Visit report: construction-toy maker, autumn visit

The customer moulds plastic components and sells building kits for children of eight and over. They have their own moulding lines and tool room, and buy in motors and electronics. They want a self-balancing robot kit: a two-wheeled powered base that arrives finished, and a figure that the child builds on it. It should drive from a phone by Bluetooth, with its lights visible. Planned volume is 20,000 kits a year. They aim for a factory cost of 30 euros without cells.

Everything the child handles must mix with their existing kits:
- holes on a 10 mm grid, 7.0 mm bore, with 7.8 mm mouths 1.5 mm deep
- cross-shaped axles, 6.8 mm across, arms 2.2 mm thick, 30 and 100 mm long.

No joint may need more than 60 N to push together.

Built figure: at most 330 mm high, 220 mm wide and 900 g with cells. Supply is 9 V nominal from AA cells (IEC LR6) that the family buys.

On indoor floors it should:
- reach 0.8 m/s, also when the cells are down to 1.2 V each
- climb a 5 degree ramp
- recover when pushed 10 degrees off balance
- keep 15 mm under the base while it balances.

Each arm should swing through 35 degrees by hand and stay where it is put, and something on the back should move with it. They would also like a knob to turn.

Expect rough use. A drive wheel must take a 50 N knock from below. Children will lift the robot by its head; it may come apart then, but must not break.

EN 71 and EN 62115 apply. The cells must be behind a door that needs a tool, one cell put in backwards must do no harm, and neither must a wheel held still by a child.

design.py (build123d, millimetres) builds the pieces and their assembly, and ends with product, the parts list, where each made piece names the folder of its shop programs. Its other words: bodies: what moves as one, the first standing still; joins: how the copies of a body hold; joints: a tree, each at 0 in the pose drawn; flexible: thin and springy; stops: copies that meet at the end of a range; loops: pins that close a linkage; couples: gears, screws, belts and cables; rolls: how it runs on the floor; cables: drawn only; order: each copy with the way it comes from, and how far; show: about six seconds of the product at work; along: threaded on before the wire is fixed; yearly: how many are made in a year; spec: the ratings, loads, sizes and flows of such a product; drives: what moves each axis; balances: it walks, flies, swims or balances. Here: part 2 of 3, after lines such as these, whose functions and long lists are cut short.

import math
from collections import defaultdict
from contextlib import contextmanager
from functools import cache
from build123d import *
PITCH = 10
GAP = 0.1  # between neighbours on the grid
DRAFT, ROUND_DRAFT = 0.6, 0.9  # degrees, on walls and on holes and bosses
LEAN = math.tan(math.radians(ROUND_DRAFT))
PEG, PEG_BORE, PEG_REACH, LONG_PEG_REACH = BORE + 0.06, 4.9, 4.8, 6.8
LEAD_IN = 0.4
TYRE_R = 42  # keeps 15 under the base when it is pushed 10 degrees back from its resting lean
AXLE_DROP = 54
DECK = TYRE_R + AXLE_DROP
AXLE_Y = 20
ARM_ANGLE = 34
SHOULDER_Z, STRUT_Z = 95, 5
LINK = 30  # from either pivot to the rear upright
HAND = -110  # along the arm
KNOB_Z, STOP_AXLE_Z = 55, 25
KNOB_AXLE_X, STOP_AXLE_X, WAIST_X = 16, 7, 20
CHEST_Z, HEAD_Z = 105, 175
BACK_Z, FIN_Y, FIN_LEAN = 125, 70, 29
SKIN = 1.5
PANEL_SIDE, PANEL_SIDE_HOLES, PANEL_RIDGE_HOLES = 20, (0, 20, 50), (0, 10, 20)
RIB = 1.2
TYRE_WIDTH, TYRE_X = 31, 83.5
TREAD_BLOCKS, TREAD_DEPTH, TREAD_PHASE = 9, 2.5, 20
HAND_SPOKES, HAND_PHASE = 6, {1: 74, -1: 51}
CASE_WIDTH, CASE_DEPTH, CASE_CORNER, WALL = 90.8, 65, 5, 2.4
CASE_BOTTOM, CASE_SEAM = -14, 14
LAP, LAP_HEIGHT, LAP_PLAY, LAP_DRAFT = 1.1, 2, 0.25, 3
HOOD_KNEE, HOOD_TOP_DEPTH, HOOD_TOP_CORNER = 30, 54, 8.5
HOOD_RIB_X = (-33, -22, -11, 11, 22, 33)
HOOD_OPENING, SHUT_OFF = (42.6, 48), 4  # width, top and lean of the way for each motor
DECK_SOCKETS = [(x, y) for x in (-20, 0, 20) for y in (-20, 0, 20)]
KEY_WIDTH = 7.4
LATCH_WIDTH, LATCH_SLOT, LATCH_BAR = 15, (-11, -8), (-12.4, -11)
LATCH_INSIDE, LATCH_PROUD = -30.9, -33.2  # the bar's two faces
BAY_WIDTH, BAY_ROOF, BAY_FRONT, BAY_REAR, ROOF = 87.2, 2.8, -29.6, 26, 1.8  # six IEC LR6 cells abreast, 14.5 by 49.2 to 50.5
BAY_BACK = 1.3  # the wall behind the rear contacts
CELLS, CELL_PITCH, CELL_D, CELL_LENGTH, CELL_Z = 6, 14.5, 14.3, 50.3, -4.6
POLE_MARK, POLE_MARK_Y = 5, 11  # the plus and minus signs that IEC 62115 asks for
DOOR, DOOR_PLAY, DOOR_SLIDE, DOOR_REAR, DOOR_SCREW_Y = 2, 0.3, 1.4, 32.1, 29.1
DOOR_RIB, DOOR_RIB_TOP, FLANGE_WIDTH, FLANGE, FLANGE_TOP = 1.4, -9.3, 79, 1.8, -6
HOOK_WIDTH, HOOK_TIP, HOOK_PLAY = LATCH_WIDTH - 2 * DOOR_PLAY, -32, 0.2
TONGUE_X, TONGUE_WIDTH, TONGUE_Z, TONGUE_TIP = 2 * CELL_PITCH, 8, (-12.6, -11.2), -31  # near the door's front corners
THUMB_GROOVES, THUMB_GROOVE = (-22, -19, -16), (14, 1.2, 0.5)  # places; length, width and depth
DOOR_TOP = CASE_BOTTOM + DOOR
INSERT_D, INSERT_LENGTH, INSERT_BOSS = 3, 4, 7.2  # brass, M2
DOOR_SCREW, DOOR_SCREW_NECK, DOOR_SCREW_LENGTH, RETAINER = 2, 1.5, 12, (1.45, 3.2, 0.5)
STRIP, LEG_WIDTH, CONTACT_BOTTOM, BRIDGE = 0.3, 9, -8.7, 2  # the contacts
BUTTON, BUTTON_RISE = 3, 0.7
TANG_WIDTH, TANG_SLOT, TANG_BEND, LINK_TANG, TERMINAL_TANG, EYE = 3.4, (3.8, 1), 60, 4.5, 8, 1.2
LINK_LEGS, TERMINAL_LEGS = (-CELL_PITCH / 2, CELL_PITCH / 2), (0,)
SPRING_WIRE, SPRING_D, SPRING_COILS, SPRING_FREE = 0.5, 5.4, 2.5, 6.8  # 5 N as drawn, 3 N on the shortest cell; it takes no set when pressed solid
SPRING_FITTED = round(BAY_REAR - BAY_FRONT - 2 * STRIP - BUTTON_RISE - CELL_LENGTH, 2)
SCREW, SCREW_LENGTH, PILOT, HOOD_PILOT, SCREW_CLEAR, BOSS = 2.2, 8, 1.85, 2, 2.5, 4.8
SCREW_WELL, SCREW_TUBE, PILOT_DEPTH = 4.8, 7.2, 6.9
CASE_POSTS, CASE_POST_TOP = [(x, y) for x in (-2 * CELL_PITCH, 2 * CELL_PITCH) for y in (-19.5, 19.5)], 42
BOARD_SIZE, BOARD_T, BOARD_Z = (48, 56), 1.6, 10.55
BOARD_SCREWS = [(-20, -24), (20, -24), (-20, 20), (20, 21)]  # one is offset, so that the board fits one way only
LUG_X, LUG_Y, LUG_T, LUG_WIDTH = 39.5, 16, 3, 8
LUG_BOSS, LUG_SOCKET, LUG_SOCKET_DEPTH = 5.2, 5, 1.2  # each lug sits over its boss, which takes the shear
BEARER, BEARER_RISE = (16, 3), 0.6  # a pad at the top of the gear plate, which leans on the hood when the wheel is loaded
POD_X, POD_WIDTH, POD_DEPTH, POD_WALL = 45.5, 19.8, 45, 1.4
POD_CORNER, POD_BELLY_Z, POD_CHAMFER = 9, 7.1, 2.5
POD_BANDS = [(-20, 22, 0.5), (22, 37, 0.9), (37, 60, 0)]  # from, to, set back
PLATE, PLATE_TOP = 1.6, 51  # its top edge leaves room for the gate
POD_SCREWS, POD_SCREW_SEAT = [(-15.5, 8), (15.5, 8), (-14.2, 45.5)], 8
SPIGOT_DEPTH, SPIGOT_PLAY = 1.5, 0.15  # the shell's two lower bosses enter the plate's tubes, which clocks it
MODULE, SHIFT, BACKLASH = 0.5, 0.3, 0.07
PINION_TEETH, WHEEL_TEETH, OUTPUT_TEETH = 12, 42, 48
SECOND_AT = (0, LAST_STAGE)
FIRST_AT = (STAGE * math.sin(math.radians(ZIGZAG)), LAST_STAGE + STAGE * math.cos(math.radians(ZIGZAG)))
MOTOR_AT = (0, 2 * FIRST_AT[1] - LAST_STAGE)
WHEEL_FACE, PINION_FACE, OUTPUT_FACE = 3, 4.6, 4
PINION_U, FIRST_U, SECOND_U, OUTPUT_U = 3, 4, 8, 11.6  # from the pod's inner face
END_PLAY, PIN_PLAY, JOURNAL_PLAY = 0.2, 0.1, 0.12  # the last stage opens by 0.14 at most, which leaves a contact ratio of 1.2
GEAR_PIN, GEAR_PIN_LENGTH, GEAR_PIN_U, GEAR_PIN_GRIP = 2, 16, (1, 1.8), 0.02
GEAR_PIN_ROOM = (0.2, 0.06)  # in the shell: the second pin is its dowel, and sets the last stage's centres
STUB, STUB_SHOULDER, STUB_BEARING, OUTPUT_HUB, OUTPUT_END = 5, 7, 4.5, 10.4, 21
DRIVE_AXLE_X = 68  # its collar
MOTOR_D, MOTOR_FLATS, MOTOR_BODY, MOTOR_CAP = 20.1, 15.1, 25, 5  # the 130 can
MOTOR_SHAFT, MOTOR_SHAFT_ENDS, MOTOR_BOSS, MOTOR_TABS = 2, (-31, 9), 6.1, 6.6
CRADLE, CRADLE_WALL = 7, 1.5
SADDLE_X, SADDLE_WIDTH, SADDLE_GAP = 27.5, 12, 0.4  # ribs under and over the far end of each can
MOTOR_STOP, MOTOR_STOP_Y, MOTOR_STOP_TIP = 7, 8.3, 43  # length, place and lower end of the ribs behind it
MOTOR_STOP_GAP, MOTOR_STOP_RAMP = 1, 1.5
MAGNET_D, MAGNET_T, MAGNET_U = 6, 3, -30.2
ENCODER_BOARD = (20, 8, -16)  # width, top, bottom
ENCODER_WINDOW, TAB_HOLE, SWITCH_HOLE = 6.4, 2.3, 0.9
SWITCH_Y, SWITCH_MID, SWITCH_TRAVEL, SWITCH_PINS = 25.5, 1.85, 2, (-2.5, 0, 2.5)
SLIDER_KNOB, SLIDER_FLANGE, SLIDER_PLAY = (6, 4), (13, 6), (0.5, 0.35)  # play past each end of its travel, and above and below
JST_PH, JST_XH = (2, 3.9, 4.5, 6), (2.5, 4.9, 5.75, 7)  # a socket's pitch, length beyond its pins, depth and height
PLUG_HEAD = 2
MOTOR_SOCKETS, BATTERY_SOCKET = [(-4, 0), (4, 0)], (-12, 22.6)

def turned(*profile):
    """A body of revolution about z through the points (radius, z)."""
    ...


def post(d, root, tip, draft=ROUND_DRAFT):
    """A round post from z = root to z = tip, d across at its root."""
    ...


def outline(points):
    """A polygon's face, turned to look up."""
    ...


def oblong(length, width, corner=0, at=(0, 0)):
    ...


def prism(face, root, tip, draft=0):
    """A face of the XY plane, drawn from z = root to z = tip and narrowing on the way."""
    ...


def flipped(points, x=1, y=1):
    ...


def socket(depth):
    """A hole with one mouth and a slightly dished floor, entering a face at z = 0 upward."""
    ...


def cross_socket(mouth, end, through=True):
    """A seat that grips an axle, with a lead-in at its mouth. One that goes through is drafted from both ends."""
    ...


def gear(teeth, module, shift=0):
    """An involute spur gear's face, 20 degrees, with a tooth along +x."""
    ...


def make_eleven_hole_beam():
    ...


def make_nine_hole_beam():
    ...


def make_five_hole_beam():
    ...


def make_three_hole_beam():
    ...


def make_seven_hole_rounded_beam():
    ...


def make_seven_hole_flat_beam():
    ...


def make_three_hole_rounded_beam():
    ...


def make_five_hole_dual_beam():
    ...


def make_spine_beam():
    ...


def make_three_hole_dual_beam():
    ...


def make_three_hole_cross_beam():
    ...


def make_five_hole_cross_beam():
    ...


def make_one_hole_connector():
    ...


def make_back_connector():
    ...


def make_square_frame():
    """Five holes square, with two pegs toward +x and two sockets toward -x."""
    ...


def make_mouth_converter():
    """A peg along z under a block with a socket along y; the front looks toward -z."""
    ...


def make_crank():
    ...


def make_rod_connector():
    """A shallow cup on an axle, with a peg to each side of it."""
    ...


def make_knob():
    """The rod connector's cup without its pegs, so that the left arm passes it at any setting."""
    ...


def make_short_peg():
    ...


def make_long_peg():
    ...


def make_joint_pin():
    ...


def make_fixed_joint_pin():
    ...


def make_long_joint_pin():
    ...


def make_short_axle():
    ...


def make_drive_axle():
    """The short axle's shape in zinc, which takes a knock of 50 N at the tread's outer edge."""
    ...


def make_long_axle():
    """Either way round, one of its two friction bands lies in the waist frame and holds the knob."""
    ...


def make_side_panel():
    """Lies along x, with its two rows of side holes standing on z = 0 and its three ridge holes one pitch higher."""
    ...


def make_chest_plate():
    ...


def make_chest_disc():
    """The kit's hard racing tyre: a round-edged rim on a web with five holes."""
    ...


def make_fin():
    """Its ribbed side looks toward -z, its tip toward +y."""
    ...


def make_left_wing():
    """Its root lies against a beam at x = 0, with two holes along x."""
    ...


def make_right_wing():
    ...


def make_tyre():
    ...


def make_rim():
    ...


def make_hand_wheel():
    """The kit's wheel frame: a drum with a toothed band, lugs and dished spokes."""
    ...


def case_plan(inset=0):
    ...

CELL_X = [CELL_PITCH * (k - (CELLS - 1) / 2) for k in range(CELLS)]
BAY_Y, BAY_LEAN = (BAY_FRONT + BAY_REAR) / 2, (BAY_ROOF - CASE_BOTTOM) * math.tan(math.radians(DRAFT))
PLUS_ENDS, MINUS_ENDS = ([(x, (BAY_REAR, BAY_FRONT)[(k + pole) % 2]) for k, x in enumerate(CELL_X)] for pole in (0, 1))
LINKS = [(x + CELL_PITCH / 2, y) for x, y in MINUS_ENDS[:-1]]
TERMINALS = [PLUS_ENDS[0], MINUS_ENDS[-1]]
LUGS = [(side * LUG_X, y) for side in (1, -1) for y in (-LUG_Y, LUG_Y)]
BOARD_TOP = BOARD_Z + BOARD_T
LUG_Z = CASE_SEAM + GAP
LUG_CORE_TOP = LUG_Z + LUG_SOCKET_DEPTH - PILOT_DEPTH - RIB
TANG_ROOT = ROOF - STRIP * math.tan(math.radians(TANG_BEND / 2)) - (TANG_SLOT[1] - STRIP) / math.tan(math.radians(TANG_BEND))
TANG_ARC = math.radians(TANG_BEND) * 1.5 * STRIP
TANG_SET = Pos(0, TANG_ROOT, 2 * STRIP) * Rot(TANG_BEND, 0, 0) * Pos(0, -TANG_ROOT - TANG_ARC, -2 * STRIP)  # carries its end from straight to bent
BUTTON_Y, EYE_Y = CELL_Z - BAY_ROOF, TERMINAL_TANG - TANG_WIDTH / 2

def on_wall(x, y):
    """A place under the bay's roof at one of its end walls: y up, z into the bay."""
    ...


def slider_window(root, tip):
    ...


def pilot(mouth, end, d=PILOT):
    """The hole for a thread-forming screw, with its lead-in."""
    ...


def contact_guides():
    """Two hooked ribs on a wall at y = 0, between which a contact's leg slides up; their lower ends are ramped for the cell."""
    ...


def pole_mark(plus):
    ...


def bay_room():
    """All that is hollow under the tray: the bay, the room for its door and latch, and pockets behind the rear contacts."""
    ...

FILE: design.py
def make_battery_tray():
    """The white lower case: a battery bay open below, and posts above for board, drives and hood."""
    floor, lap_top, lug_top = BAY_ROOF + ROOF, CASE_SEAM + LAP_HEIGHT, LUG_Z + LUG_SOCKET_DEPTH
    lap_lean = (LAP_HEIGHT - LEAD_IN) * math.tan(math.radians(LAP_DRAFT))
    poles = [(*p, True) for p in PLUS_ENDS] + [(*p, False) for p in MINUS_ENDS]
    bosses = [(p, BOSS, BOARD_Z) for p in BOARD_SCREWS] + [(p, LUG_BOSS, lug_top) for p in LUGS]
    with BuildPart() as bar:  # stands proud under the latch's slot
        add(prism(oblong(LATCH_WIDTH + 2 * RIB, 2 * SKIN, 0.6, (0, LATCH_PROUD + SKIN)), CASE_BOTTOM, LATCH_BAR[1]))
        fillet(bar.faces().sort_by(Axis.Z)[-1].edges(), 0.5)
    with BuildPart() as tray:
        loft([case_plan(WALL - LAP + less).moved(Pos(0, 0, z)) for z, less in ((CASE_SEAM, 0), (lap_top - LEAD_IN, lap_lean), (lap_top, lap_lean + LEAD_IN))], ruled=True)
        add([prism(case_plan(), CASE_SEAM, CASE_BOTTOM, DRAFT), bar.part])
        add([prism(case_plan(WALL), lap_top, CASE_SEAM), prism(case_plan(WALL), CASE_SEAM, floor, DRAFT)], mode=Mode.SUBTRACT)
        add([prism(oblong(3 * WALL, HOOD_OPENING[0], at=(side * CASE_WIDTH / 2, 0)), CASE_SEAM, lap_top) for side in (-1, 1)], mode=Mode.SUBTRACT)
        add(prism(oblong(KEY_WIDTH, WALL, at=(0, (WALL - CASE_DEPTH) / 2)), CASE_SEAM, lap_top))  # clocks the hood
        add([slider_window(lap_top, CASE_SEAM - SLIDER_KNOB[1] / 2 - SLIDER_PLAY[1]), bay_room()], mode=Mode.SUBTRACT)
        add([prism(oblong(SKIN, 26, at=(x + CELL_PITCH / 2, BAY_Y)), BAY_ROOF, CELL_Z + 3.8, 1) for x in CELL_X[:-1]])  # part the cells
        add([prism(oblong(2, SADDLE_WIDTH, at=(side * SADDLE_X, 0)), floor, MOTOR_AT[1] - MOTOR_FLATS / 2 - SADDLE_GAP, DRAFT) for side in (-1, 1)])
        add([prism(oblong(LUG_BOSS, 2 * RIB, at=(x + math.copysign(2, x), y)), floor, CASE_SEAM, DRAFT) for x, y in LUGS])  # tie the drives' bosses to the side walls
        add([Pos(*p) * post(d, floor, top) for p, d, top in bosses] + [Pos(*p) * post(SCREW_TUBE + 1.2, floor, CASE_POST_TOP) for p in CASE_POSTS])
        tools = [Pos(*p) * pilot(top, top - PILOT_DEPTH) for p, _, top in bosses]
        tools += [Pos(*p) * post(BOSS - 2.2, BAY_ROOF, LUG_CORE_TOP) for p in LUGS]  # the tall bosses are cored from the bay
        tools += [Pos(*p) * hole for p in CASE_POSTS for hole in (post(SCREW_WELL + 1.2, BAY_ROOF, CASE_POST_TOP - ROOF), post(SCREW_CLEAR, floor, CASE_POST_TOP, 0))]
        tools += [prism(oblong(*TANG_SLOT, at=(x, y - math.copysign(TANG_SLOT[1] / 2, y))), BAY_ROOF, floor) for x, y, _ in poles]
        tools += [Pos(x, BAY_Y + math.copysign(POLE_MARK_Y, y), BAY_ROOF) * pole_mark(plus) for x, y, plus in poles]
        add(tools, mode=Mode.SUBTRACT)
        add([Pos(x, y) * Rot(0, 0, 180 * (y > 0)) * contact_guides() for x, y, _ in poles])
    return tray.part


def hood_body(inset=0):
    """The hood's outside, or what lies so far inside it: upright to the knee, then leaning in at front and back."""
    rows = [(z, 2 * (z - CASE_SEAM) * LEAN) for z in (CASE_SEAM, HOOD_KNEE, AXLE_DROP - inset)]
    depths = [CASE_DEPTH, CASE_DEPTH - rows[1][1], HOOD_TOP_DEPTH + inset / 2]
    with BuildPart() as body:
        for (z, less), depth, corner in zip(rows, depths, (CASE_CORNER, CASE_CORNER, HOOD_TOP_CORNER)):
            with BuildSketch(Plane.XY.offset(z)):
                RectangleRounded(CASE_WIDTH - less - 2 * inset, depth - 2 * inset, corner - inset - less / 2)
        loft(ruled=True)
        fillet(body.faces().sort_by(Axis.Z)[-1].edges(), max(1.6 - inset, 0.5))
    return body.part


def make_smoked_hood():
    """The translucent upper case. Its deck has sockets on the beams' grid."""
    ceiling, half, (way, lintel) = AXLE_DROP - WALL, CASE_DEPTH / 2, HOOD_OPENING
    behind = POD_X - MOTOR_BODY - BOARD_T - MOTOR_STOP_GAP
    with BuildPart() as stops:  # keep a motor from backing out of its cradle
        add([prism(oblong(MOTOR_STOP, SKIN + 0.2, 0.6, (behind - MOTOR_STOP / 2, y)), ceiling, MOTOR_STOP_TIP, ROUND_DRAFT) for y in (-MOTOR_STOP_Y, MOTOR_STOP_Y)])
        split(bisect_by=Plane((behind - MOTOR_STOP_RAMP, 0, MOTOR_STOP_TIP), z_dir=(-1, 0, 1)))
        add(prism(oblong(SKIN, SADDLE_WIDTH, at=(SADDLE_X, 0)), ceiling, MOTOR_AT[1] + MOTOR_FLATS / 2 + SADDLE_GAP, DRAFT))
        mirror(about=Plane.YZ)
    with BuildPart() as hood:
        add(hood_body())
        add(hood_body(WALL), mode=Mode.SUBTRACT)
        add(prism(case_plan(WALL - LAP - LAP_PLAY), CASE_SEAM, CASE_SEAM + LAP_HEIGHT + GAP, LAP_DRAFT), mode=Mode.SUBTRACT)
        add(prism(oblong(KEY_WIDTH + 2 * LAP_PLAY, 2 * WALL, at=(0, -half)), CASE_SEAM, CASE_SEAM + LAP_HEIGHT + GAP), mode=Mode.SUBTRACT)
        add(slider_window(CASE_SEAM, CASE_SEAM + SLIDER_KNOB[1] / 2 + SLIDER_PLAY[1]), mode=Mode.SUBTRACT)
        with BuildSketch(Plane.YZ):
            with Locations((0, CASE_SEAM)):
                Trapezoid(way, lintel - CASE_SEAM, 90 - SHUT_OFF, align=(Align.CENTER, Align.MIN))
        extrude(amount=CASE_WIDTH, both=True, mode=Mode.SUBTRACT)
        with BuildPart(mode=Mode.ADD):  # ribs behind the front band
            add([prism(oblong(RIB + 0.3, 2.2, at=(x, WALL + 0.4 - half)), HOOD_KNEE + 8, CASE_SEAM + LAP_HEIGHT + 1, DRAFT) for x in HOOD_RIB_X])
            add(hood_body(WALL / 2), mode=Mode.INTERSECT)
        add([Pos(*p) * post(PITCH + 0.4, ceiling, AXLE_DROP - PEG_REACH - 1.7) for p in DECK_SOCKETS])
        add([Pos(*p, AXLE_DROP) * Rot(180, 0, 0) * socket(PEG_REACH + 0.3) for p in DECK_SOCKETS], mode=Mode.SUBTRACT)
        add([Pos(*p) * post(BOSS, ceiling, CASE_POST_TOP) for p in CASE_POSTS])
        add([Pos(*p) * pilot(CASE_POST_TOP, ceiling, HOOD_PILOT) for p in CASE_POSTS], mode=Mode.SUBTRACT)
        add(stops.part)
    return hood.part


def make_battery_door():
    """Clear and ribbed. A hook and two tongues hold its front edge; its back edge is a flange, in which the screw stays captive"""
    front, width, shoulder = BAY_FRONT + GAP, BAY_WIDTH - 2 * DOOR_PLAY, CASE_DEPTH / 2 - WALL - DOOR_PLAY - DOOR_SLIDE
    post_y, (tab, nose), (low, high) = LATCH_INSIDE + HOOK_PLAY, (LATCH_BAR[0] - HOOK_PLAY, LATCH_BAR[1] + HOOK_PLAY), TONGUE_Z
    boss, pocket = BAY_REAR + BAY_BACK + DOOR_PLAY, RETAINER[1] + 0.5
    with BuildSketch() as plan:
        add([oblong(width, shoulder - front, at=(0, (shoulder + front) / 2)), oblong(FLANGE_WIDTH, DOOR_REAR, at=(0, DOOR_REAR / 2))])
        fillet([corner for corner in plan.vertices() if abs(corner.X) > FLANGE_WIDTH / 2 + GAP], 1.7)
    with BuildPart() as room:  # inside the rim, and open to the front
        add(prism(Face(plan.face().outer_wire().offset_2d(-DOOR_RIB, kind=Kind.INTERSECTION)), DOOR_TOP, FLANGE_TOP))
        add(prism(oblong(width - 2 * DOOR_RIB, PITCH, at=(0, front)), DOOR_TOP, FLANGE_TOP))
        add([prism(oblong(DOOR_RIB, 2 * CASE_DEPTH, at=(x + CELL_PITCH / 2, 0)), DOOR_TOP, FLANGE_TOP, 1) for x in CELL_X[:-1]], mode=Mode.SUBTRACT)
    with BuildPart() as flange:
        add(prism(oblong(FLANGE_WIDTH, FLANGE, at=(0, DOOR_REAR - FLANGE / 2)), CASE_BOTTOM, FLANGE_TOP, DRAFT))
        add(prism(oblong(INSERT_BOSS, DOOR_REAR - boss, at=(0, (DOOR_REAR + boss) / 2)), CASE_BOTTOM, FLANGE_TOP, DRAFT))
        add(prism(oblong(INSERT_BOSS, pocket, at=(0, boss)), DOOR_TOP, DOOR_RIB_TOP, 1))
    with BuildPart() as hook:  # its tab is chamfered, so that the loosened door can hang open without wedging
        with BuildSketch(Plane.YZ):
            Polygon((post_y + DOOR_RIB, CASE_BOTTOM), (HOOK_TIP, CASE_BOTTOM), (HOOK_TIP, tab - LEAD_IN), (post_y, tab), (post_y, nose), (HOOK_TIP + LEAD_IN, nose),
                    (HOOK_TIP, nose + LEAD_IN), (HOOK_TIP, LATCH_SLOT[1] - DOOR_PLAY), (post_y, CONTACT_BOTTOM - DOOR_PLAY), (post_y + DOOR_RIB, CONTACT_BOTTOM - DOOR_PLAY), align=None)
        extrude(amount=HOOK_WIDTH / 2, both=True)
        add(prism(oblong(HOOK_WIDTH, 2 * CASE_DEPTH), CASE_BOTTOM, FLANGE_TOP, 1), mode=Mode.INTERSECT)
    with BuildPart() as tongue:
        with BuildSketch(Plane.YZ):
            Polygon((front + DOOR, low), (TONGUE_TIP + LEAD_IN, low), (TONGUE_TIP, low + LEAD_IN), (TONGUE_TIP, high), (front + DOOR, high), align=None)
        extrude(amount=TONGUE_WIDTH / 2, both=True)
    with BuildPart() as door:
        add(prism(plan.face(), CASE_BOTTOM, DOOR_RIB_TOP, DRAFT))
        add(room.part, mode=Mode.SUBTRACT)
        add([flange.part, hook.part] + [Pos(side * TONGUE_X, 0) * tongue.part for side in (-1, 1)])
        add([prism(oblong(pocket, pocket, 0.3, (0, DOOR_SCREW_Y)), FLANGE_TOP, DOOR_TOP, DRAFT), Pos(0, DOOR_SCREW_Y) * post(DOOR_SCREW + 0.3, CASE_BOTTOM, DOOR_TOP, 0)], mode=Mode.SUBTRACT)
        length, groove, depth = THUMB_GROOVE
        add([prism(oblong(length, groove, 0.5, (0, y)), CASE_BOTTOM, CASE_BOTTOM + depth) for y in THUMB_GROOVES], mode=Mode.SUBTRACT)
    return door.part


def contact_outline(legs, tang):
    """A contact in the flat. It hangs from the bay's roof at y = 0; each leg has a tang, and all leading corners are chamfered."""
    bottom, side, edge = CONTACT_BOTTOM - BAY_ROOF, LEG_WIDTH / 2, TANG_WIDTH / 2
    flank = [(side, -0.8), (side - 0.8, 0), (edge, 0), (edge, tang - 0.8), (edge - 0.8, tang)]
    leg = [(side, bottom + BRIDGE), *flank, *flipped(flank[::-1], x=-1), (-side, bottom + BRIDGE)]
    points = [(x + dx, y) for x in legs[::-1] for dx, y in leg]
    return [(points[0][0], bottom), *points[1:-1], (points[-1][0], bottom)]


def contact_blank(legs, tang, eye=False):
    """As it leaves the die. A button rises from each leg: it is the plus contact, or centres the spring."""
    button = post(BUTTON + 2 * BUTTON_RISE, 0, BUTTON_RISE, 45)
    with BuildPart() as plate:
        add(prism(outline(contact_outline(legs, tang)), 0, STRIP))
        add([Pos(x, BUTTON_Y, STRIP) * button for x in legs])
        add([Pos(x, BUTTON_Y) * button for x in legs], mode=Mode.SUBTRACT)
        if eye:
            with Locations((0, EYE_Y)):
                Hole(EYE / 2)
    return plate.part


def tangs_set(blank):
    """A contact with its tangs bent over the bay's roof."""
    with BuildPart() as ends:
        add(blank)
        split(bisect_by=Plane((0, TANG_ROOT + TANG_ARC, 0), z_dir=(0, 1, 0)))
    with BuildPart() as plate:
        add(blank)
        split(bisect_by=Plane((0, TANG_ROOT, 0), z_dir=(0, -1, 0)))
        revolve(plate.faces().group_by(Axis.Y)[-1], Axis((0, TANG_ROOT, 2 * STRIP), (1, 0, 0)), TANG_BEND)
        add(TANG_SET * ends.part)
    return plate.part


def make_contact_link():
    return tangs_set(contact_blank(LINK_LEGS, LINK_TANG))


def make_contact_terminal():
    return tangs_set(contact_blank(TERMINAL_LEGS, TERMINAL_TANG, eye=True))


def make_contact_spring():
    inner, outer = SPRING_D / 2 - SPRING_WIRE, SPRING_D / 2
    return turned((inner, 0), (outer, 0), (outer, SPRING_FITTED), (inner, SPRING_FITTED))


def make_slider():
    """Its knob points to +z; the flange lies behind the case wall and takes the switch's lever"""
    with BuildPart() as slider:
        add(prism(oblong(*SLIDER_FLANGE, 0.8), 0, -RIB, DRAFT))
        add(prism(oblong(*SLIDER_KNOB, 0.8), 0, WALL + 1.2, 1))
        add([prism(oblong(1, SLIDER_KNOB[1] - 1, at=(x, 0)), WALL + 1.2, WALL + 1.7, 10) for x in (-1.9, 0, 1.9)])
        add(prism(oblong(1.96, 1.46), -RIB, WALL), mode=Mode.SUBTRACT)
    return slider.part


# ================================================================ one drive: x across the pod, y up, z outward along the axle
def pod_plan(inset=0):
    r, top = POD_DEPTH / 2 - inset, AXLE_DROP - inset
    with BuildSketch() as plan:
        with BuildLine():
            ThreePointArc((-r, POD_BELLY_Z), (0, POD_BELLY_Z - r), (r, POD_BELLY_Z))
            Polyline((r, POD_BELLY_Z), (r, top), (-r, top), (-r, POD_BELLY_Z))
        make_face()
        fillet(plan.vertices().group_by(Axis.Y)[-1], POD_CORNER - inset)
    return plan.face()


def pod_body(inset):
    top = POD_WIDTH - inset
    edge = POD_CHAMFER - 0.6 * inset
    rows = [(0, inset), (top - edge, inset + (top - edge) * LEAN), (top, inset + top * LEAN + edge)]
    with BuildPart() as body:
        loft([pod_plan(less).moved(Pos(0, 0, z)) for z, less in rows], ruled=True)
    return body.part


def gear_stations():
    """Each compound gear: its pin's place, its own inner face and its pin's inner end."""
    return list(zip((FIRST_AT, SECOND_AT), (FIRST_U, SECOND_U), GEAR_PIN_U))


def bearing(d, mouth, end, draft=0):
    """A plain bore, d across at its end, with a lead-in at its mouth."""
    lead, wide = math.copysign(0.3, end - mouth), d / 2 + abs(end - mouth) * math.tan(math.radians(draft))
    return turned((0, mouth), (wide + 0.3, mouth), (wide, mouth + lead), (d / 2, end), (0, end))


def make_pod_shell():
    room = POD_BANDS[1][2] + POD_WALL
    inner, seat = POD_WIDTH - room, POD_SCREW_SEAT + PLATE
    with BuildPart() as shell:
        for low, high, inset in POD_BANDS:
            with BuildPart():
                add(pod_body(inset))
                add(prism(oblong(2 * POD_DEPTH, high - low, at=(0, (low + high) / 2)), 0, POD_WIDTH, 0), mode=Mode.INTERSECT)
        add(pod_body(room), mode=Mode.SUBTRACT)
        add([Pos(*p) * post(BOSS, inner, seat) for p in POD_SCREWS])
        add([Pos(*p) * pilot(seat, inner) for p in POD_SCREWS], mode=Mode.SUBTRACT)
        add([prism(oblong(POD_WALL, 5, at=(side * BEARER[0] / 3, PLATE_TOP - 0.5)), inner, PLATE, DRAFT) for side in (-1, 1)])  # back the gear plate behind its pad
        for (p, face, pin), play in zip(gear_stations(), GEAR_PIN_ROOM):
            foot = face + WHEEL_FACE + PINION_FACE + END_PLAY
            add(Pos(*p) * post(BOSS, inner, foot))
            add(Pos(*p) * bearing(GEAR_PIN + play, foot, pin + GEAR_PIN_LENGTH + END_PLAY), mode=Mode.SUBTRACT)
        journal = OUTPUT_U + OUTPUT_FACE + END_PLAY
        add(post(OUTPUT_HUB + 3.6, inner, journal))
        add(bearing(OUTPUT_HUB + JOURNAL_PLAY, journal, POD_WIDTH, DRAFT), mode=Mode.SUBTRACT)
    return shell.part


def motor_section(grow=0):
    with BuildSketch() as section:
        Circle(MOTOR_D / 2 + grow)
        Rectangle(2 * MOTOR_D, MOTOR_FLATS + 2 * grow, mode=Mode.INTERSECT)
    return section.face()


def make_gear_plate():
    """Closes the pod, cradles the motor and carries the gear pins. Two lugs hold it on the tray and its top leans on the hood,
    35 higher, so that a bump of 50 N at the tyre asks about 60 N of each"""
    reach, seat = POD_X - LUG_X, POD_SCREW_SEAT + PLATE
    spigot = BOSS - 2 * LEAN * (POD_WIDTH - POD_BANDS[1][2] - POD_WALL - seat - SPIGOT_DEPTH) + SPIGOT_PLAY
    with BuildPart() as plate:
        add(prism(pod_plan(POD_BANDS[1][2] + POD_WALL + GAP), 0, PLATE, 1))
        split(bisect_by=Plane((0, PLATE_TOP, 0), z_dir=(0, -1, 0)))
        add(Pos(*MOTOR_AT) * prism(motor_section(CRADLE_WALL), 0, -CRADLE, DRAFT))
        add(Pos(*MOTOR_AT) * prism(motor_section(0.03), -CRADLE, 0, DRAFT), mode=Mode.SUBTRACT)
        add(Pos(*MOTOR_AT) * post(MOTOR_BOSS + 0.1, 0, PLATE, 0), mode=Mode.SUBTRACT)
        for p, face, pin in gear_stations():
            add(Pos(*p) * post(BOSS, PLATE, face - END_PLAY))
            add([Pos(*p) * post(GEAR_PIN - GEAR_PIN_GRIP, face, pin, 0), Pos(*p) * post(GEAR_PIN + 0.9, face, face - 0.6, 45)], mode=Mode.SUBTRACT)
        add(post(STUB + 3.4, PLATE, STUB_BEARING))
        add(bearing(STUB + JOURNAL_PLAY, STUB_BEARING, 0, DRAFT), mode=Mode.SUBTRACT)
        for p, rim in zip(POD_SCREWS, (SPIGOT_DEPTH, SPIGOT_DEPTH, 0)):
            add(Pos(*p) * post(SCREW_TUBE + 0.2, PLATE, seat + rim))
            add([Pos(*p) * post(SCREW_WELL, 0, POD_SCREW_SEAT), Pos(*p) * post(SCREW_CLEAR, 0, POD_WIDTH, 0)], mode=Mode.SUBTRACT)
            if rim:
                add(Pos(*p) * bearing(spigot, seat + rim, seat), mode=Mode.SUBTRACT)
        add(prism(oblong(*BEARER, at=(0, PLATE_TOP - BEARER[1] / 2)), 0, -BEARER_RISE, 45))
        for x in (-LUG_Y, LUG_Y):
            add(prism(oblong(LUG_WIDTH, LUG_T, at=(x, LUG_Z + LUG_T / 2)), 0, -reach - LUG_WIDTH / 2, DRAFT))
            for edge in (-1, 1):
                with BuildPart():
                    add(prism(oblong(RIB + 0.2, PITCH, at=(x + edge * (LUG_WIDTH - RIB - 0.2) / 2, LUG_Z + 2 + PITCH / 2)), 0, -reach - 3, DRAFT))
                    split(bisect_by=Plane((0, LUG_Z + 2 + PITCH, 0), z_dir=(0, -1, 1)))
            under = Pos(x, LUG_Z, -reach) * Rot(-90, 0, 0)
            add([under * bearing(LUG_SOCKET, 0, LUG_SOCKET_DEPTH), under * post(SCREW_CLEAR, 0, LUG_T + 1, 0)], mode=Mode.SUBTRACT)
    return plate.part


def make_pinion():
    with BuildPart() as pinion:
        add(prism(gear(PINION_TEETH, MODULE, SHIFT), 0, PINION_FACE))
        add([post(MOTOR_SHAFT - 0.04, 0, PINION_FACE, 0), post(MOTOR_SHAFT + 0.6, 0, 0.5, 45)], mode=Mode.SUBTRACT)
    return pinion.part


def gear_relief(hub, rim, face, web):
    """The ring that is cored out of a gear's inner face."""
    return turned((hub / 2 - 0.05, 0), (rim / 2 + 0.05, 0), (rim / 2, face - web), (hub / 2, face - web))


def make_compound_gear():
    with BuildPart() as wheel:
        add(prism(gear(WHEEL_TEETH, MODULE, -SHIFT), 0, WHEEL_FACE))
        add(prism(gear(PINION_TEETH, MODULE, SHIFT), WHEEL_FACE, WHEEL_FACE + PINION_FACE))
        add(gear_relief(5.4, MODULE * WHEEL_TEETH - 4.6, WHEEL_FACE, SKIN), mode=Mode.SUBTRACT)
        add(bearing(GEAR_PIN + PIN_PLAY, 0, WHEEL_FACE + PINION_FACE), mode=Mode.SUBTRACT)
    return wheel.part


def make_output_gear():
    """The last wheel, between a stub that runs in the gear plate and a hub with the axle's socket."""
    shoulder, end = STUB_BEARING + END_PLAY - OUTPUT_U, OUTPUT_END - OUTPUT_U
    tip, floor = 0.6 - OUTPUT_U, DRIVE_AXLE_X - PITCH - POD_X - OUTPUT_U
    with BuildPart() as wheel:
        add(prism(gear(OUTPUT_TEETH, MODULE, -SHIFT), 0, OUTPUT_FACE))
        add(gear_relief(OUTPUT_HUB, MODULE * OUTPUT_TEETH - 4.6, OUTPUT_FACE, 2), mode=Mode.SUBTRACT)
        add(turned((0, tip), (STUB / 2 - LEAD_IN, tip), (STUB / 2, tip + LEAD_IN), (STUB / 2, shoulder), (STUB_SHOULDER / 2 - 0.1, shoulder), (STUB_SHOULDER / 2, 0),
                   (OUTPUT_HUB / 2, 0), (OUTPUT_HUB / 2, end - LEAD_IN), (OUTPUT_HUB / 2 - GAP, end), (0, end)))
        add([post(2.6, tip, floor - SKIN), cross_socket(end, floor, through=False)], mode=Mode.SUBTRACT)
    return wheel.part


def make_encoder_board():
    """Soldered on the motor's tabs, with two Hall latches beside the magnet"""
    width, top, bottom = ENCODER_BOARD
    with BuildPart() as board:
        add(prism(oblong(width, top - bottom, 1, (0, (top + bottom) / 2)), 0, BOARD_T))
        Hole(ENCODER_WINDOW / 2)
        with Locations((-MOTOR_TABS, 0), (MOTOR_TABS, 0)):
            Hole(TAB_HOLE / 2)
    return board.part


def make_main_board():
    with BuildPart() as board:
        add(prism(oblong(*BOARD_SIZE, 2), 0, BOARD_T))
        with Locations(*BOARD_SCREWS):
            Hole(SCREW_CLEAR / 2)
        with Locations(*[(x, SWITCH_Y) for x in SWITCH_PINS]):
            Hole(SWITCH_HOLE / 2)
    return board.part


# ================================================================ bought pieces
def make_motor():
    with BuildPart() as motor:
        add(prism(motor_section(), 0, MOTOR_CAP - MOTOR_BODY))
        fillet(motor.faces().sort_by(Axis.Z)[-1].edges(), 0.9)
        add(prism(motor_section(-0.5), MOTOR_CAP - MOTOR_BODY, -MOTOR_BODY))
        add(post(MOTOR_BOSS, -MOTOR_BODY - 1.5, 1.6, 0))
        with Locations((-MOTOR_TABS, 0, -MOTOR_BODY - 1.5), (MOTOR_TABS, 0, -MOTOR_BODY - 1.5)):
            Box(0.4, 2, 3)
        Hole(MOTOR_SHAFT / 2 + 0.02)
    return motor.part


def pin(d, low, high):
    return turned((0, low), (d / 2 - 0.2, low), (d / 2, low + 0.2), (d / 2, high - 0.2), (d / 2 - 0.2, high), (0, high))


def make_motor_shaft():
    return pin(MOTOR_SHAFT, *MOTOR_SHAFT_ENDS)


def make_gear_pin():
    return pin(GEAR_PIN, 0, GEAR_PIN_LENGTH)


def make_encoder_magnet():
    return turned((MOTOR_SHAFT / 2 + 0.02, 0), (MAGNET_D / 2, 0), (MAGNET_D / 2, MAGNET_T), (MOTOR_SHAFT / 2 + 0.02, MAGNET_T))


def make_tapping_screw():
    return turned((0, -SCREW_LENGTH), (0.2, -SCREW_LENGTH), (SCREW / 2, 1.76 - SCREW_LENGTH), (SCREW / 2, 0), (2.1, 0), (2.1, 1.06), (1.4, 1.83), (0, 1.83))


def make_door_screw():
    tip, thread, r, neck = -DOOR_SCREW_LENGTH, INSERT_LENGTH - DOOR_SCREW_LENGTH, DOOR_SCREW / 2, DOOR_SCREW_NECK / 2
    return turned((0, tip), (neck, tip), (r, tip + r - neck), (r, thread), (neck, thread), (neck, 0), (2, 0), (2, 0.7), (1.15, 1.6), (0, 1.6))


def make_retaining_washer():
    """The screw's thread is driven through it once; it then grips the neck, and the thread can't be pulled back through it"""
    bore, outside, thickness = RETAINER
    return turned((bore / 2, 0), (outside / 2, 0), (outside / 2, thickness), (bore / 2, thickness))


def make_door_insert():
    return turned((1, 0), (INSERT_D / 2, 0), (INSERT_D / 2, -INSERT_LENGTH), (1, -INSERT_LENGTH))


def make_cell():
    r = CELL_D / 2
    return turned((0, 0), (r - 0.4, 0), (r, 0.5), (r, 48.6), (r - 0.4, 49.1), (2.55, 49.1), (2.55, CELL_LENGTH), (0, CELL_LENGTH))


def make_switch_body():
    """Seats on the board at z = 0, with its lever toward -y."""
    with BuildPart() as body:
        with Locations((0, 0, SWITCH_MID)):
            Box(8.1, 3.5, 3.3)
        with Locations((0, -0.4, SWITCH_MID)):
            Box(8.5, 2.7, 2 * SWITCH_MID)
        with Locations((0, -1.75, SWITCH_MID)):
            Box(2.2 + SWITCH_TRAVEL, 2, 1.7, mode=Mode.SUBTRACT)
        with Locations(*[(x, 0, -1.2) for x in SWITCH_PINS]):
            Box(0.6, 0.4, 4)
    return body.part


def make_switch_lever():
    with BuildPart() as lever:
        with Locations((-SWITCH_TRAVEL / 2, -0.8, SWITCH_MID)):
            Box(2, 4.95, 1.5, align=(Align.CENTER, Align.MAX, Align.CENTER))
    return lever.part


def header(ways, series):
    """A JST board socket, with the keyway in its front wall."""
    pitch, ends, depth, height = series
    length = pitch * (ways - 1) + ends
    with BuildPart() as shroud:
        add(prism(oblong(length, depth), 0, height))
        add([prism(oblong(length - 1, depth - 1), 1.5, height), prism(oblong(length - 4, 2, at=(0, -depth / 2)), 2.5, height)], mode=Mode.SUBTRACT)
    return shroud.part


def plug(ways, series):
    """The JST plug for it, drawn as it sits in the socket."""
    pitch, ends, depth, height = series
    length = pitch * (ways - 1) + ends
    with BuildPart() as housing:
        add([prism(oblong(length - 0.98, depth - 0.98), 1.5, height), prism(oblong(length - 4.2, 1, at=(0, 0.5 - depth / 2)), 2.6, height),
             prism(oblong(length, depth), height, height + PLUG_HEAD)])
    return housing.part


def make_motor_socket():
    return header(6, JST_PH)


def make_motor_plug():
    return plug(6, JST_PH)


def make_battery_socket():
    return header(2, JST_XH)


def make_battery_plug():
    return plug(2, JST_XH)


# ================================================================ the building steps, in order
# Each step places one copy, gives it to a body, and says where it comes from and what holds it.
X, Y, Z = Vector(1, 0, 0), Vector(0, 1, 0), Vector(0, 0, 1)
SIDES = {1: "left", -1: "right"}
BASE = Pos(0, AXLE_Y, TYRE_R)
TORSO = Pos(0, 0, DECK)
ARM = TORSO * Pos(0, 0, SHOULDER_Z) * Rot(ARM_ANGLE, 0, 0)  # y runs back along the arm
STRUT = TORSO * Pos(0, 0, STRUT_Z) * Rot(ARM_ANGLE, 0, 0)
REAR = TORSO * Pos(0, LINK * math.cos(math.radians(ARM_ANGLE)), LINK * math.sin(math.radians(ARM_ANGLE)))  # the front upright's place, carried along the link
FIN = TORSO * Pos(0, FIN_Y, BACK_Z) * Rot(-FIN_LEAN, 0, 0)
PLACES, BODIES, JOINS, BENCH = defaultdict(list), {"torso": []}, [], [[]]
HELD = {}  # copies that joints, stops and drives refer to


def at(frame, point, axis, along=None):
    """A place with the piece's z on axis and its x on along."""
    return frame * Plane(point, x_dir=along or (Y if abs(axis.X) else X), z_dir=axis).location


def copy(piece, place, body="torso", **holds):
    PLACES[piece].append(place)
    name = f"{piece}-{len(PLACES[piece])}"
    BODIES.setdefault(body, []).append(name)
    JOINS.extend([name, other, how] for how, others in holds.items() for other in others)
    return name


def step(names, way, travel):
    """way: the direction that they come from, or a list of moves from their place outward."""
    if isinstance(way, list):
        BENCH[-1].append({"put": names, "path": [list(move) for move in way]})
    else:
        BENCH[-1].append({"put": names, "from": [round(v, 4) for v in way], "travel": travel} if way else {"put": names})


def put(piece, place, way=None, travel=15, body="torso", **holds):
    name = copy(piece, place, body, **holds)
    step([name], way, travel)
    return name


def plug_in(piece, frame, point, way, host, body="torso", turned_round=False):
    """A peg or pin, pushed into its host as far as its collar; its lower end goes in, unless it is turned round."""
    pressed = "peg" in piece or piece in ("Fixed joint pin", "Fin pin") and not turned_round
    return put(piece, at(frame, point, -way if turned_round else way), way, 22, body, **{"press" if pressed else "snap": host if isinstance(host, list) else [host]})


@contextmanager
def aside(name, way, travel=None):
    """What is built within is put together first, and then brought in as one."""
    BENCH.append([])
    yield
    steps = BENCH.pop()
    BENCH[-1].append({"group": name, "steps": steps})
    step(["@" + name], way, travel)


def screws(places, way, travel):
    step([copy("Tapping screw", place) for place in places], way, travel)


def meshing(at_a, teeth_a, turn_a, at_b, teeth_b):
    """The angle at which gear b lies in the gaps of gear a."""
    line = math.degrees(math.atan2(at_b[1] - at_a[1], at_b[0] - at_a[0]))
    return (line + 180 + (180 - teeth_a * (turn_a - line)) / teeth_b) % (360 / teeth_b)


def pod(s):
    return at(BASE, (s * POD_X, 0, 0), s * X, s * Y)

def build_drive(s):
    """Teeth, pins and the output gear's two journals are greased before the shell goes on"""
    side, out, here = SIDES[s], s * X, pod(s)
    second = meshing((0, 0), OUTPUT_TEETH, 0, SECOND_AT, PINION_TEETH)
    first = meshing(SECOND_AT, WHEEL_TEETH, second, FIRST_AT, PINION_TEETH)
    rotor = meshing(FIRST_AT, WHEEL_TEETH, first, MOTOR_AT, PINION_TEETH)
    with aside(f"{side} drive", Z, 60):
        plate = put("Gear plate", here)
        for p, _, end in gear_stations():
            put("Gear pin", here * Pos(*p, end), out, 20, press=[plate])  # the pod shell then shuts it in between two blind bosses
        with aside(f"{side} motor", -out, 25):
            motor = HELD[side, "motor"] = copy("Motor", here * Pos(*MOTOR_AT), press=[plate])
            shaft = HELD[side, "shaft"] = copy("Motor shaft", here * Pos(*MOTOR_AT), f"{side} rotor")
            step([motor, shaft], None, 0)
            put("Encoder board", here * Pos(*MOTOR_AT, -MOTOR_BODY) * Rot(0, 180, 0), -out, solder=[motor])
            put("Encoder magnet", here * Pos(*MOTOR_AT, MAGNET_U), -out, body=f"{side} rotor", glue=[shaft])
        HELD[side, "pinion"] = put("Pinion", here * Pos(*MOTOR_AT, PINION_U) * Rot(0, 0, rotor), out, body=f"{side} rotor", press=[shaft])
        HELD[side, "first"] = put("Compound gear", here * Pos(*FIRST_AT, FIRST_U) * Rot(0, 0, first), out, 20, f"{side} first gear")
        HELD[side, "second"] = put("Compound gear", here * Pos(*SECOND_AT, SECOND_U) * Rot(0, 0, second), out, 20, f"{side} second gear")
        HELD[side, "output"] = put("Output gear", here * Pos(0, 0, OUTPUT_U), out, 20, f"{side} wheel")
        HELD[side, "pod"] = put("Pod shell", here, out, 25)
        screws([here * Pos(*p, POD_SCREW_SEAT) * Rot(180, 0, 0) for p in POD_SCREWS], -out, 20)
    screws([BASE * Pos(x, y, LUG_Z + LUG_T) for x, y in LUGS if x * s > 0], Z, 45)


def build_base():
    tray = put("Battery tray", BASE)
    put("Door insert", BASE * Pos(0, DOOR_SCREW_Y, FLANGE_TOP) * Rot(180, 0, 0), -Z, press=[tray])  # pressed in hot, so that its knurl melts in
    put("Contact terminal", BASE * on_wall(*TERMINALS[0]), -Z, 25, stake=[tray])
    for k, minus in enumerate(MINUS_ENDS):  # each spring is soldered round its button before the plate is slid in and its tangs are bent over
        piece, place = ("Contact link", LINKS[k]) if k < len(LINKS) else ("Contact terminal", minus)
        with aside(f"contact {k + 1}", -Z, 25):
            plate = put(piece, BASE * on_wall(*place), stake=[tray])
            put("Contact spring", BASE * on_wall(*minus) * Pos(0, BUTTON_Y, STRIP), -math.copysign(1, minus[1]) * Y, 10, solder=[plate])
    top = BASE * Pos(0, 0, BOARD_TOP)
    sockets = [("Motor", top * Pos(*p) * Rot(0, 0, math.copysign(90, p[0]))) for p in MOTOR_SOCKETS] + [("Battery", top * Pos(*BATTERY_SOCKET))]
    with aside("main board", Z, 40):
        board = put("Main board", BASE * Pos(0, 0, BOARD_Z))
        switch = top * Pos(0, SWITCH_Y) * Rot(0, 0, 180)
        lever = copy("Switch lever", switch, "slider")
        step([copy("Switch body", switch, solder=[board]), lever], Z, 10)
        headers = [put(f"{kind} socket", place, Z, solder=[board]) for kind, place in sockets]
        put("Slider", at(BASE, (SWITCH_TRAVEL / 2, CASE_DEPTH / 2 - WALL - 0.2, CASE_SEAM), Y), Y, body="slider", press=[lever])
    screws([top * Pos(*p) for p in BOARD_SCREWS], Z, 35)
    for s in SIDES:
        build_drive(s)
    for (kind, place), host in zip(sockets, headers):
        put(f"{kind} plug", place, Z, press=[host])
    hood = put("Smoked hood", BASE, Z, 45)  # its screws are reached through the empty bay, and it lifts off with the figure on it
    screws([BASE * Pos(*p, CASE_POST_TOP - ROOF) * Rot(180, 0, 0) for p in CASE_POSTS], -Z, 65)
    for place in MINUS_ENDS:  # a hand puts the minus end in first, against the spring
        put("Cell", BASE * on_wall(*place) * Pos(0, BUTTON_Y, STRIP + SPRING_FITTED), -Z, 20)
    with aside("door", [DOOR_SLIDE * Y, -15 * Z]):
        put("Battery door", BASE)
        washer = put("Retaining washer", BASE * Pos(0, DOOR_SCREW_Y, DOOR_TOP), Z)
    put("Door screw", BASE * Pos(0, DOOR_SCREW_Y, CASE_BOTTOM) * Rot(180, 0, 0), -Z, 20, press=[washer])
    for s, side in SIDES.items():
        wheel, centre = f"{side} wheel", at(BASE, (s * TYRE_X, 0, 0), s * X, s * Y)
        shaft = put("Drive axle", at(BASE, (s * DRIVE_AXLE_X, 0, 0), s * X), s * X, body=wheel, press=[HELD[side, "output"]])
        with aside(wheel, s * X, 25):
            rim = put("Rim", centre, body=wheel, press=[shaft])
            put("Tyre", centre * Rot(0, 0, TREAD_PHASE), s * X, 35, wheel, snap=[rim])  # stretched over the flanges; its beads then hold by their tension
    return hood


def build_waist(hood):
    """Two frames stand on the deck, with a cross beam between them."""
    feet = {}
    for s in SIDES:
        pegs = [plug_in("Short peg", TORSO, (WAIST_X * s, y, 0), Z, hood) for y in (0, 40)]
        foot = put("Five-hole beam", at(TORSO, (WAIST_X * s, 20, 5), Z, Y), Z, press=pegs)
        feet[s] = [plug_in("Short peg", TORSO, (WAIST_X * s, y, 10), Z, foot) for y in (0, 40)]
    with aside("waist", Z, 15):
        frames = {-1: put("Square frame", at(TORSO, (-WAIST_X, 20, 35), X, Z), press=feet[-1])}
        tie = put("Three-hole cross beam", at(TORSO, (0, 0, 35), Z), X, press=[plug_in("Short peg", TORSO, (-15, 0, 35), X, frames[-1])])
        frames[1] = HELD["waist frame"] = put("Square frame", at(TORSO, (WAIST_X, 20, 35), X, Z), X, press=feet[1] + [plug_in("Short peg", TORSO, (15, 0, 35), X, tie)])
    ties = {}
    for s in SIDES:
        *pins, _ = [plug_in("Fixed joint pin", TORSO, (25 * s, y, z), s * X, frames[s], turned_round=True) for y, z in ((0, 45), (40, 45), (30, 55))]
        spacer = put("Five-hole beam", at(TORSO, (30 * s, 20, 45), X), s * X, press=pins)
        ties[s] = plug_in("Short peg", TORSO, (35 * s, 0, 45), s * X, spacer)
    return ties


def build_torso(ties):
    """The front uprights, from right to left, with the chest frame between them; then the knob."""
    stop = put("Long axle", at(TORSO, (STOP_AXLE_X, 0, STOP_AXLE_Z), X), X, 90)
    discs = {s: put("Grey rod connector", at(TORSO, (s * (30 + GAP / 2), 0, STOP_AXLE_Z), s * X, Z), s * X, 35, press=[stop]) for s in SIDES}
    uprights, sides = {}, {}
    uprights[-1] = put("Eleven-hole beam", at(TORSO, (-40, 0, 55), X, Z), -X, press=[discs[-1], ties[-1]])
    pegs = [plug_in("Long peg", TORSO, (-35, 0, z), X, uprights[-1]) for z in (75, 105)]
    sides[-1] = put("Seven-hole rounded beam", at(TORSO, (-30, 0, 105), X, Z), X, press=pegs)
    pegs = [plug_in("Short peg", TORSO, (-25, 0, z), X, sides[-1]) for z in (95, 135)]
    frame = put("Square frame", at(TORSO, (0, 0, 115), Y), X, press=pegs)
    sides[1] = put("Seven-hole rounded beam", at(TORSO, (30, 0, 105), X, Z), X, press=[frame])
    pegs = [plug_in("Long peg", TORSO, (35, 0, z), X, sides[1]) for z in (75, 105)]
    uprights[1] = put("Eleven-hole beam", at(TORSO, (40, 0, 55), X, Z), X, 25, press=pegs + [discs[1], ties[1]])
    for s in SIDES:
        plug_in("Short peg", TORSO, (45 * s, 0, 45), s * X, uprights[s])
    with aside("crank", -Y, 35):
        crank = put("Crank", at(TORSO, (0, 0, KNOB_Z), X), body="knob")
        link = plug_in("Long joint pin", TORSO, (-5, 10, KNOB_Z), -X, crank, "knob", turned_round=True)
        for s in SIDES:
            put("Three-hole rounded beam", at(TORSO, (10 * s, 0, KNOB_Z), X), s * X, body="knob", snap=[link])
    shaft = HELD["knob axle"] = put("Long axle", at(TORSO, (KNOB_AXLE_X, 0, KNOB_Z), X), X, 90, "knob", press=[crank])
    put("Knob", at(TORSO, (50 + GAP, 0, KNOB_Z), X), X, 25, "knob", press=[shaft])
    return frame, uprights


def build_arm(s, upright):
    """Arm, rear upright and strut close a parallelogram with the front upright."""
    side, out = SIDES[s], s * X
    arm, rear, strut, hand = (f"{side} {part}" for part in ("arm", "rear upright", "strut", "hand wheel"))
    HELD[side, "upright"] = upright
    shoulder = HELD[side, "pivot"] = plug_in("Long joint pin", ARM, (45 * s, 0, 0), out, upright, arm)
    foot = plug_in("Joint pin", STRUT, (45 * s, 0, 0), out, upright, strut)
    with aside(f"{side} linkage", out, 30):
        link = HELD[side, "rear"] = put("Eleven-hole beam", at(REAR, (40 * s, 0, 55), X, Z), body=rear)
        upper = plug_in("Joint pin", ARM, (45 * s, LINK, 0), out, link, arm)
        lower = plug_in("Joint pin", STRUT, (45 * s, LINK, 0), out, link, strut)
        bar = put("Eleven-hole beam", at(ARM, (50 * s, -20, 0), X), out, body=arm, press=[shoulder], snap=[upper])
        outer = HELD[side, "strut"] = put("Nine-hole beam", at(STRUT, (50 * s, 40, 0), X), out, body=strut, snap=[foot, lower])
        pins = [plug_in("Joint pin", STRUT, (45 * s, a, 0), -out, outer, strut) for a in (50, 70)]
        inner = HELD[side, "inner strut"] = put("Nine-hole beam", at(STRUT, (40 * s, 90, 0), X), -out, body=strut, snap=pins)
    pegs = [plug_in("Short peg", STRUT, (45 * s, a, 0), out, inner, strut) for a in (120, 130)]
    put(f"{side.title()} wing", at(STRUT, (45 * s, 125, 0), Z, out), out, body=strut, press=pegs)
    holder = plug_in("Long peg", ARM, (55 * s, 20, 0), out, bar, arm)
    HELD[side, "panel"] = put("Side panel", at(ARM, (55 * s, 0, -PANEL_SIDE), out, Y), out, body=arm, press=[holder], snap=[shoulder])
    pins = [plug_in("Long joint pin", ARM, (55 * s, a, 0), out, bar, arm) for a in (-40, -60)]
    put("Five-hole dual beam", at(ARM, (60 * s, -50, 0), Z, Y), out, 25, arm, press=pins)
    forearm = put("Nine-hole beam", at(ARM, (70 * s, -80, 0), X), out, body=arm, snap=pins)
    pins = [plug_in("Fixed joint pin", ARM * Pos(0, a, 0) * Rot(-ARM_ANGLE, 0, 0), (75 * s, 0, 0), out, forearm, arm) for a in (HAND - PITCH, HAND + PITCH)]
    hub = at(ARM, (0, HAND, 0), out, s * Y) * Rot(0, 0, HAND_PHASE[s] - s * ARM_ANGLE)
    shaft = put("Short axle", hub * Pos(0, 0, 75) * Rot(180, 0, 0), out, 25, hand)
    put("Side panel", at(ARM, (65 * s, HAND - PITCH, 0), out, Y), out, 25, arm, snap=pins)
    put("Hand wheel", hub * Pos(0, 0, 50), -out, body=hand, press=[shaft])


def build_back(frame):
    """Gives the two spine beams, which carry the head. How neck"""
    spines, pins, pegs = {}, {}, {}
    for s in SIDES:
        neck = put("Three-hole dual beam", at(TORSO, (10 * s, 10, 135), X, -Z), Y, press=[plug_in("Short peg", TORSO, (10 * s, 5, 135), Y, frame)])
        spine = spines[s] = put("Spine beam", at(TORSO, (10 * s, 10, HEAD_Z), X, -Z), Z, press=[neck])
        splice = [plug_in("Short peg", TORSO, (10 * s, 15, z), Y, host) for z, host in ((135, neck), (165, spine), (185, spine))]
        put("Seven-hole flat beam", at(TORSO, (10 * s, 17.5, 155), Y, Z), Y, press=splice)
        bracket = put("Back connector", at(TORSO, (20 * s, 20, BACK_Z), X, -Y), Y, press=[frame])
        pins[s] = [plug_in("Long joint pin", TORSO, (25 * s, 10, BACK_Z), s * X, neck, turned_round=True)]
        JOINS.append([pins[s][0], bracket, "press"])
        pegs[s] = [plug_in("Long peg", TORSO, (25 * s, 30, BACK_Z), s * X, bracket)]
    back_beam = lambda s: put("Back beam", at(TORSO, (30 * s, 40, BACK_Z), X), s * X, snap=pins[s], press=pegs[s])
    right = back_beam(-1)
    forward = FIN.position - (FIN * Pos(0, 1, 0)).position
    with aside("fin", X, 12):
        fin = put("Fin", at(FIN, (0, PITCH / 2, 0), Y, -X))
        for s in SIDES:
            held = [put("Short peg", at(FIN, (20 * s, PITCH / 2, u), Y), forward, press=[fin]) for u in (-10, -30)]
            carrier = put("Fin carrier", at(FIN, (20 * s, 0, -20), X, Z), forward, press=held)
            pins[s].append(plug_in("Fin pin", FIN, (25 * s, 0, 0), s * X, carrier))
    JOINS.append([right, pins[-1][-1], "snap"])
    back_beam(1)
    return spines


def build_head(spines):
    """Two side panels, pinned to the spine, hold the cross beams of the face between them."""
    pins = {}
    for s, spine in spines.items():
        for z in (165, 185):
            put("One-hole connector", at(TORSO, (10 * s, 0, z), X, Y), -Y, press=[spine])
        pins[s] = plug_in("Fixed joint pin", TORSO * Pos(0, 10, 195) * Rot(90, 0, 0), (15 * s, 0, 0), s * X, spine)
    seats = [("Short peg", 15, -10, 195), ("Short peg", 15, 40, 195), ("Short peg", 25, -10, HEAD_Z), ("Long peg", 15, -10, 155)]
    panel = lambda s, pegs: put("Side panel", at(TORSO, (15 * s, -10, HEAD_Z), s * X), s * X, press=[pins[s], *pegs])  # the pin's lips stand clear of the sloping skin
    right = panel(-1, [])
    pegs = [plug_in(piece, TORSO, (-x, y, z), X, right) for piece, x, y, z in seats]
    bars = [put("Three-hole cross beam", at(TORSO, (0, y, 195), Z), X, 40, press=[peg]) for y, peg in zip((-10, 40), pegs)]
    with aside("face", X, 60):
        visor = put("Visor beam", at(TORSO, (0, -10, HEAD_Z), Z), press=[pegs[2]])
        put("Brow beam", at(TORSO, (0, -10, 185), Z), Z, press=[plug_in("Short peg", TORSO, (10 * s, -10, 180), Z, visor) for s in SIDES])
        for s in SIDES:
            put("One-hole connector", at(TORSO, (10 * s, -10, 165), Y, Z), -Z, press=[visor])
    chin = put("Chin beam", at(TORSO, (0, -10, 155), Z), X, 40, press=[pegs[3]])
    panel(1, [plug_in(piece, TORSO, (x, y, z), X, host) for (piece, x, y, z), host in zip(seats, bars + [visor, chin])])
    jaw = put("Three-hole rounded beam", at(TORSO, (0, -20, 155), Y), -Y, press=[plug_in("Short peg", TORSO, (0, -15, 155), -Y, chin)])
    put("Mouth converter", at(TORSO, (0, -25, 155), Y, -X), -Y, press=[jaw])


def build_chest(frame):
    """The plate stands on a beam and the disc behind it."""
    disc = put("Chest disc", at(TORSO, (0, -10, CHEST_Z), -Y), -Y, press=[plug_in("Short peg", TORSO, (20 * s, -5, CHEST_Z), -Y, frame) for s in SIDES])
    row = lambda y, host: [plug_in("Short peg", TORSO, (0, y, CHEST_Z + z), -Y, host) for z in (-20, 20)]
    spacer = put("Chest beam", at(TORSO, (0, -20, CHEST_Z), Y, Z), -Y, press=row(-15, disc))
    put("Chest plate", at(TORSO, (0, -15, CHEST_Z), -Y), -Y, 25, press=row(-25, spacer))


def build():
    frame, uprights = build_torso(build_waist(build_base()))
    spines = build_back(frame)
    for s in SIDES:
        build_arm(s, uprights[s])
    build_head(spines)
    build_chest(frame)


build()


def copies(piece, make):
    shape = make()
    return [place * shape for place in PLACES[piece]]


if __name__ == "__main__":
    assembly = Compound(children=[
        *copies("Battery tray", make_battery_tray),  # Battery tray
        *copies("Smoked hood", make_smoked_hood),  # Smoked hood
        *copies("Battery door", make_battery_door),  # Battery door
        *copies("Contact link", make_contact_link),  # Contact link
        *copies("Contact terminal", make_contact_terminal),  # Contact terminal
        *copies("Contact spring", make_contact_spring),  # Contact spring
        *copies("Main board", make_main_board),  # Main board
        *copies("Encoder board", make_encoder_board),  # Encoder board
        *copies("Slider", make_slider),  # Slider
        *copies("Pod shell", make_pod_shell),  # Pod shell
        *copies("Gear plate", make_gear_plate),  # Gear plate
        *copies("Pinion", make_pinion),  # Pinion
        *copies("Compound gear", make_compound_gear),  # Compound gear
        *copies("Output gear", make_output_gear),  # Output gear
        *copies("Rim", make_rim),  # Rim
        *copies("Tyre", make_tyre),  # Tyre
        *copies("Hand wheel", make_hand_wheel),  # Hand wheel
        *copies("Short axle", make_short_axle),  # Short axle
        *copies("Drive axle", make_drive_axle),  # Drive axle
        *copies("Long axle", make_long_axle),  # Long axle
        *copies("Short peg", make_short_peg),  # Short peg
        *copies("Long peg", make_long_peg),  # Long peg
        *copies("Joint pin", make_joint_pin),  # Joint pin
        *copies("Fixed joint pin", make_fixed_joint_pin),  # Fixed joint pin
        *copies("Fin pin", make_fixed_joint_pin),  # Fin pin
        *copies("Long joint pin", make_long_joint_pin),  # Long joint pin
        *copies("Eleven-hole beam", make_eleven_hole_beam),  # Eleven-hole beam
        *copies("Nine-hole beam", make_nine_hole_beam),  # Nine-hole beam
        *copies("Five-hole beam", make_five_hole_beam),  # Five-hole beam
        *copies("Chest beam", make_five_hole_beam),  # Chest beam
        *copies("Brow beam", make_three_hole_beam),  # Brow beam
        *copies("Seven-hole rounded beam", make_seven_hole_rounded_beam),  # Seven-hole rounded beam
        *copies("Back beam", make_seven_hole_rounded_beam),  # Back beam
        *copies("Seven-hole flat beam", make_seven_hole_flat_beam),  # Seven-hole flat beam
        *copies("Three-hole rounded beam", make_three_hole_rounded_beam),  # Three-hole rounded beam
        *copies("Five-hole dual beam", make_five_hole_dual_beam),  # Five-hole dual beam
        *copies("Fin carrier", make_five_hole_dual_beam),  # Fin carrier
        *copies("Spine beam", make_spine_beam),  # Spine beam
        *copies("Three-hole dual beam", make_three_hole_dual_beam),  # Three-hole dual beam
        *copies("Three-hole cross beam", make_three_hole_cross_beam),  # Three-hole cross beam
        *copies("Chin beam", make_three_hole_cross_beam),  # Chin beam
        *copies("Visor beam", make_five_hole_cross_beam),  # Visor beam
        *copies("One-hole connector", make_one_hole_connector),  # One-hole connector
        *copies("Back connector", make_back_connector),  # Back connector
        *copies("Square frame", make_square_frame),  # Square frame
        *copies("Mouth converter", make_mouth_converter),  # Mouth converter
        *copies("Crank", make_crank),  # Crank
        *copies("Knob", make_knob),  # Knob
        *copies("Grey rod connector", make_rod_connector),  # Grey rod connector
        *copies("Side panel", make_side_panel),  # Side panel
        *copies("Chest plate", make_chest_plate),  # Chest plate
        *copies("Chest disc", make_chest_disc),  # Chest disc
        *copies("Fin", make_fin),  # Fin
        *copies("Left wing", make_left_wing),  # Left wing
        *copies("Right wing", make_right_wing),  # Right wing
        *copies("Motor", make_motor),  # Motor
        *copies("Motor shaft", make_motor_shaft),  # Motor shaft
        *copies("Gear pin", make_gear_pin),  # Gear pin
        *copies("Encoder magnet", make_encoder_magnet),  # Encoder magnet
        *copies("Tapping screw", make_tapping_screw),  # Tapping screw
        *copies("Door screw", make_door_screw),  # Door screw
        *copies("Retaining washer", make_retaining_washer),  # Retaining washer
        *copies("Door insert", make_door_insert),  # Door insert
        *copies("Cell", make_cell),  # Cell
        *copies("Switch body", make_switch_body),  # Switch body
        *copies("Switch lever", make_switch_lever),  # Switch lever
        *copies("Motor socket", make_motor_socket),  # Motor socket
        *copies("Motor plug", make_motor_plug),  # Motor plug
        *copies("Battery socket", make_battery_socket),  # Battery socket
        *copies("Battery plug", make_battery_plug),  # Battery plug
    ])

# ================================================================ the product
ABS, ACETAL = "ABS", "acetal (POM)"
YELLOW, BLUE, DEEP_BLUE, MAGENTA, ORANGE = "#f5cd28 plastic", "#14a8d2 plastic", "#1c86cc plastic", "#c02878 plastic", "#d8561e plastic"
BLACK, GREY, LIGHT_GREY, WHITE, NATURAL = "#141414 plastic", "#84868a plastic", "#cfd0d2 plastic", "#ececec plastic", "#f0ecdc plastic"
SMOKED, BOARD_GREEN = "#1e2c3a plastic", "green plastic"  # the hood is tinted and lets the lights through
MOTOR = "small brushed DC motor 130, wound for 9 V, 15000 rpm, 0.9 A stalled, knurled output end, with rear shaft for a Hall encoder"
SWITCH = "slide switch SPDT, 8.5 x 3.7, 2 mm travel, lever 4, right angle"
GEARING_EFFICIENCY, MOTOR_RATED, MOTOR_STALL, MOTOR_RPM = 0.78, 0.0007, 0.0043, 15000  # N m; stall and idle speed on 9 V
WINDING_OHMS, FEED_OHMS, CELLS_OHMS = 10, 1.1, 1.2  # the feed is a bridge and the motor's own fuse
STALL_SHARE = WINDING_OHMS / (WINDING_OHMS + FEED_OHMS + CELLS_OHMS)  # of the cells' voltage, across a stalled motor
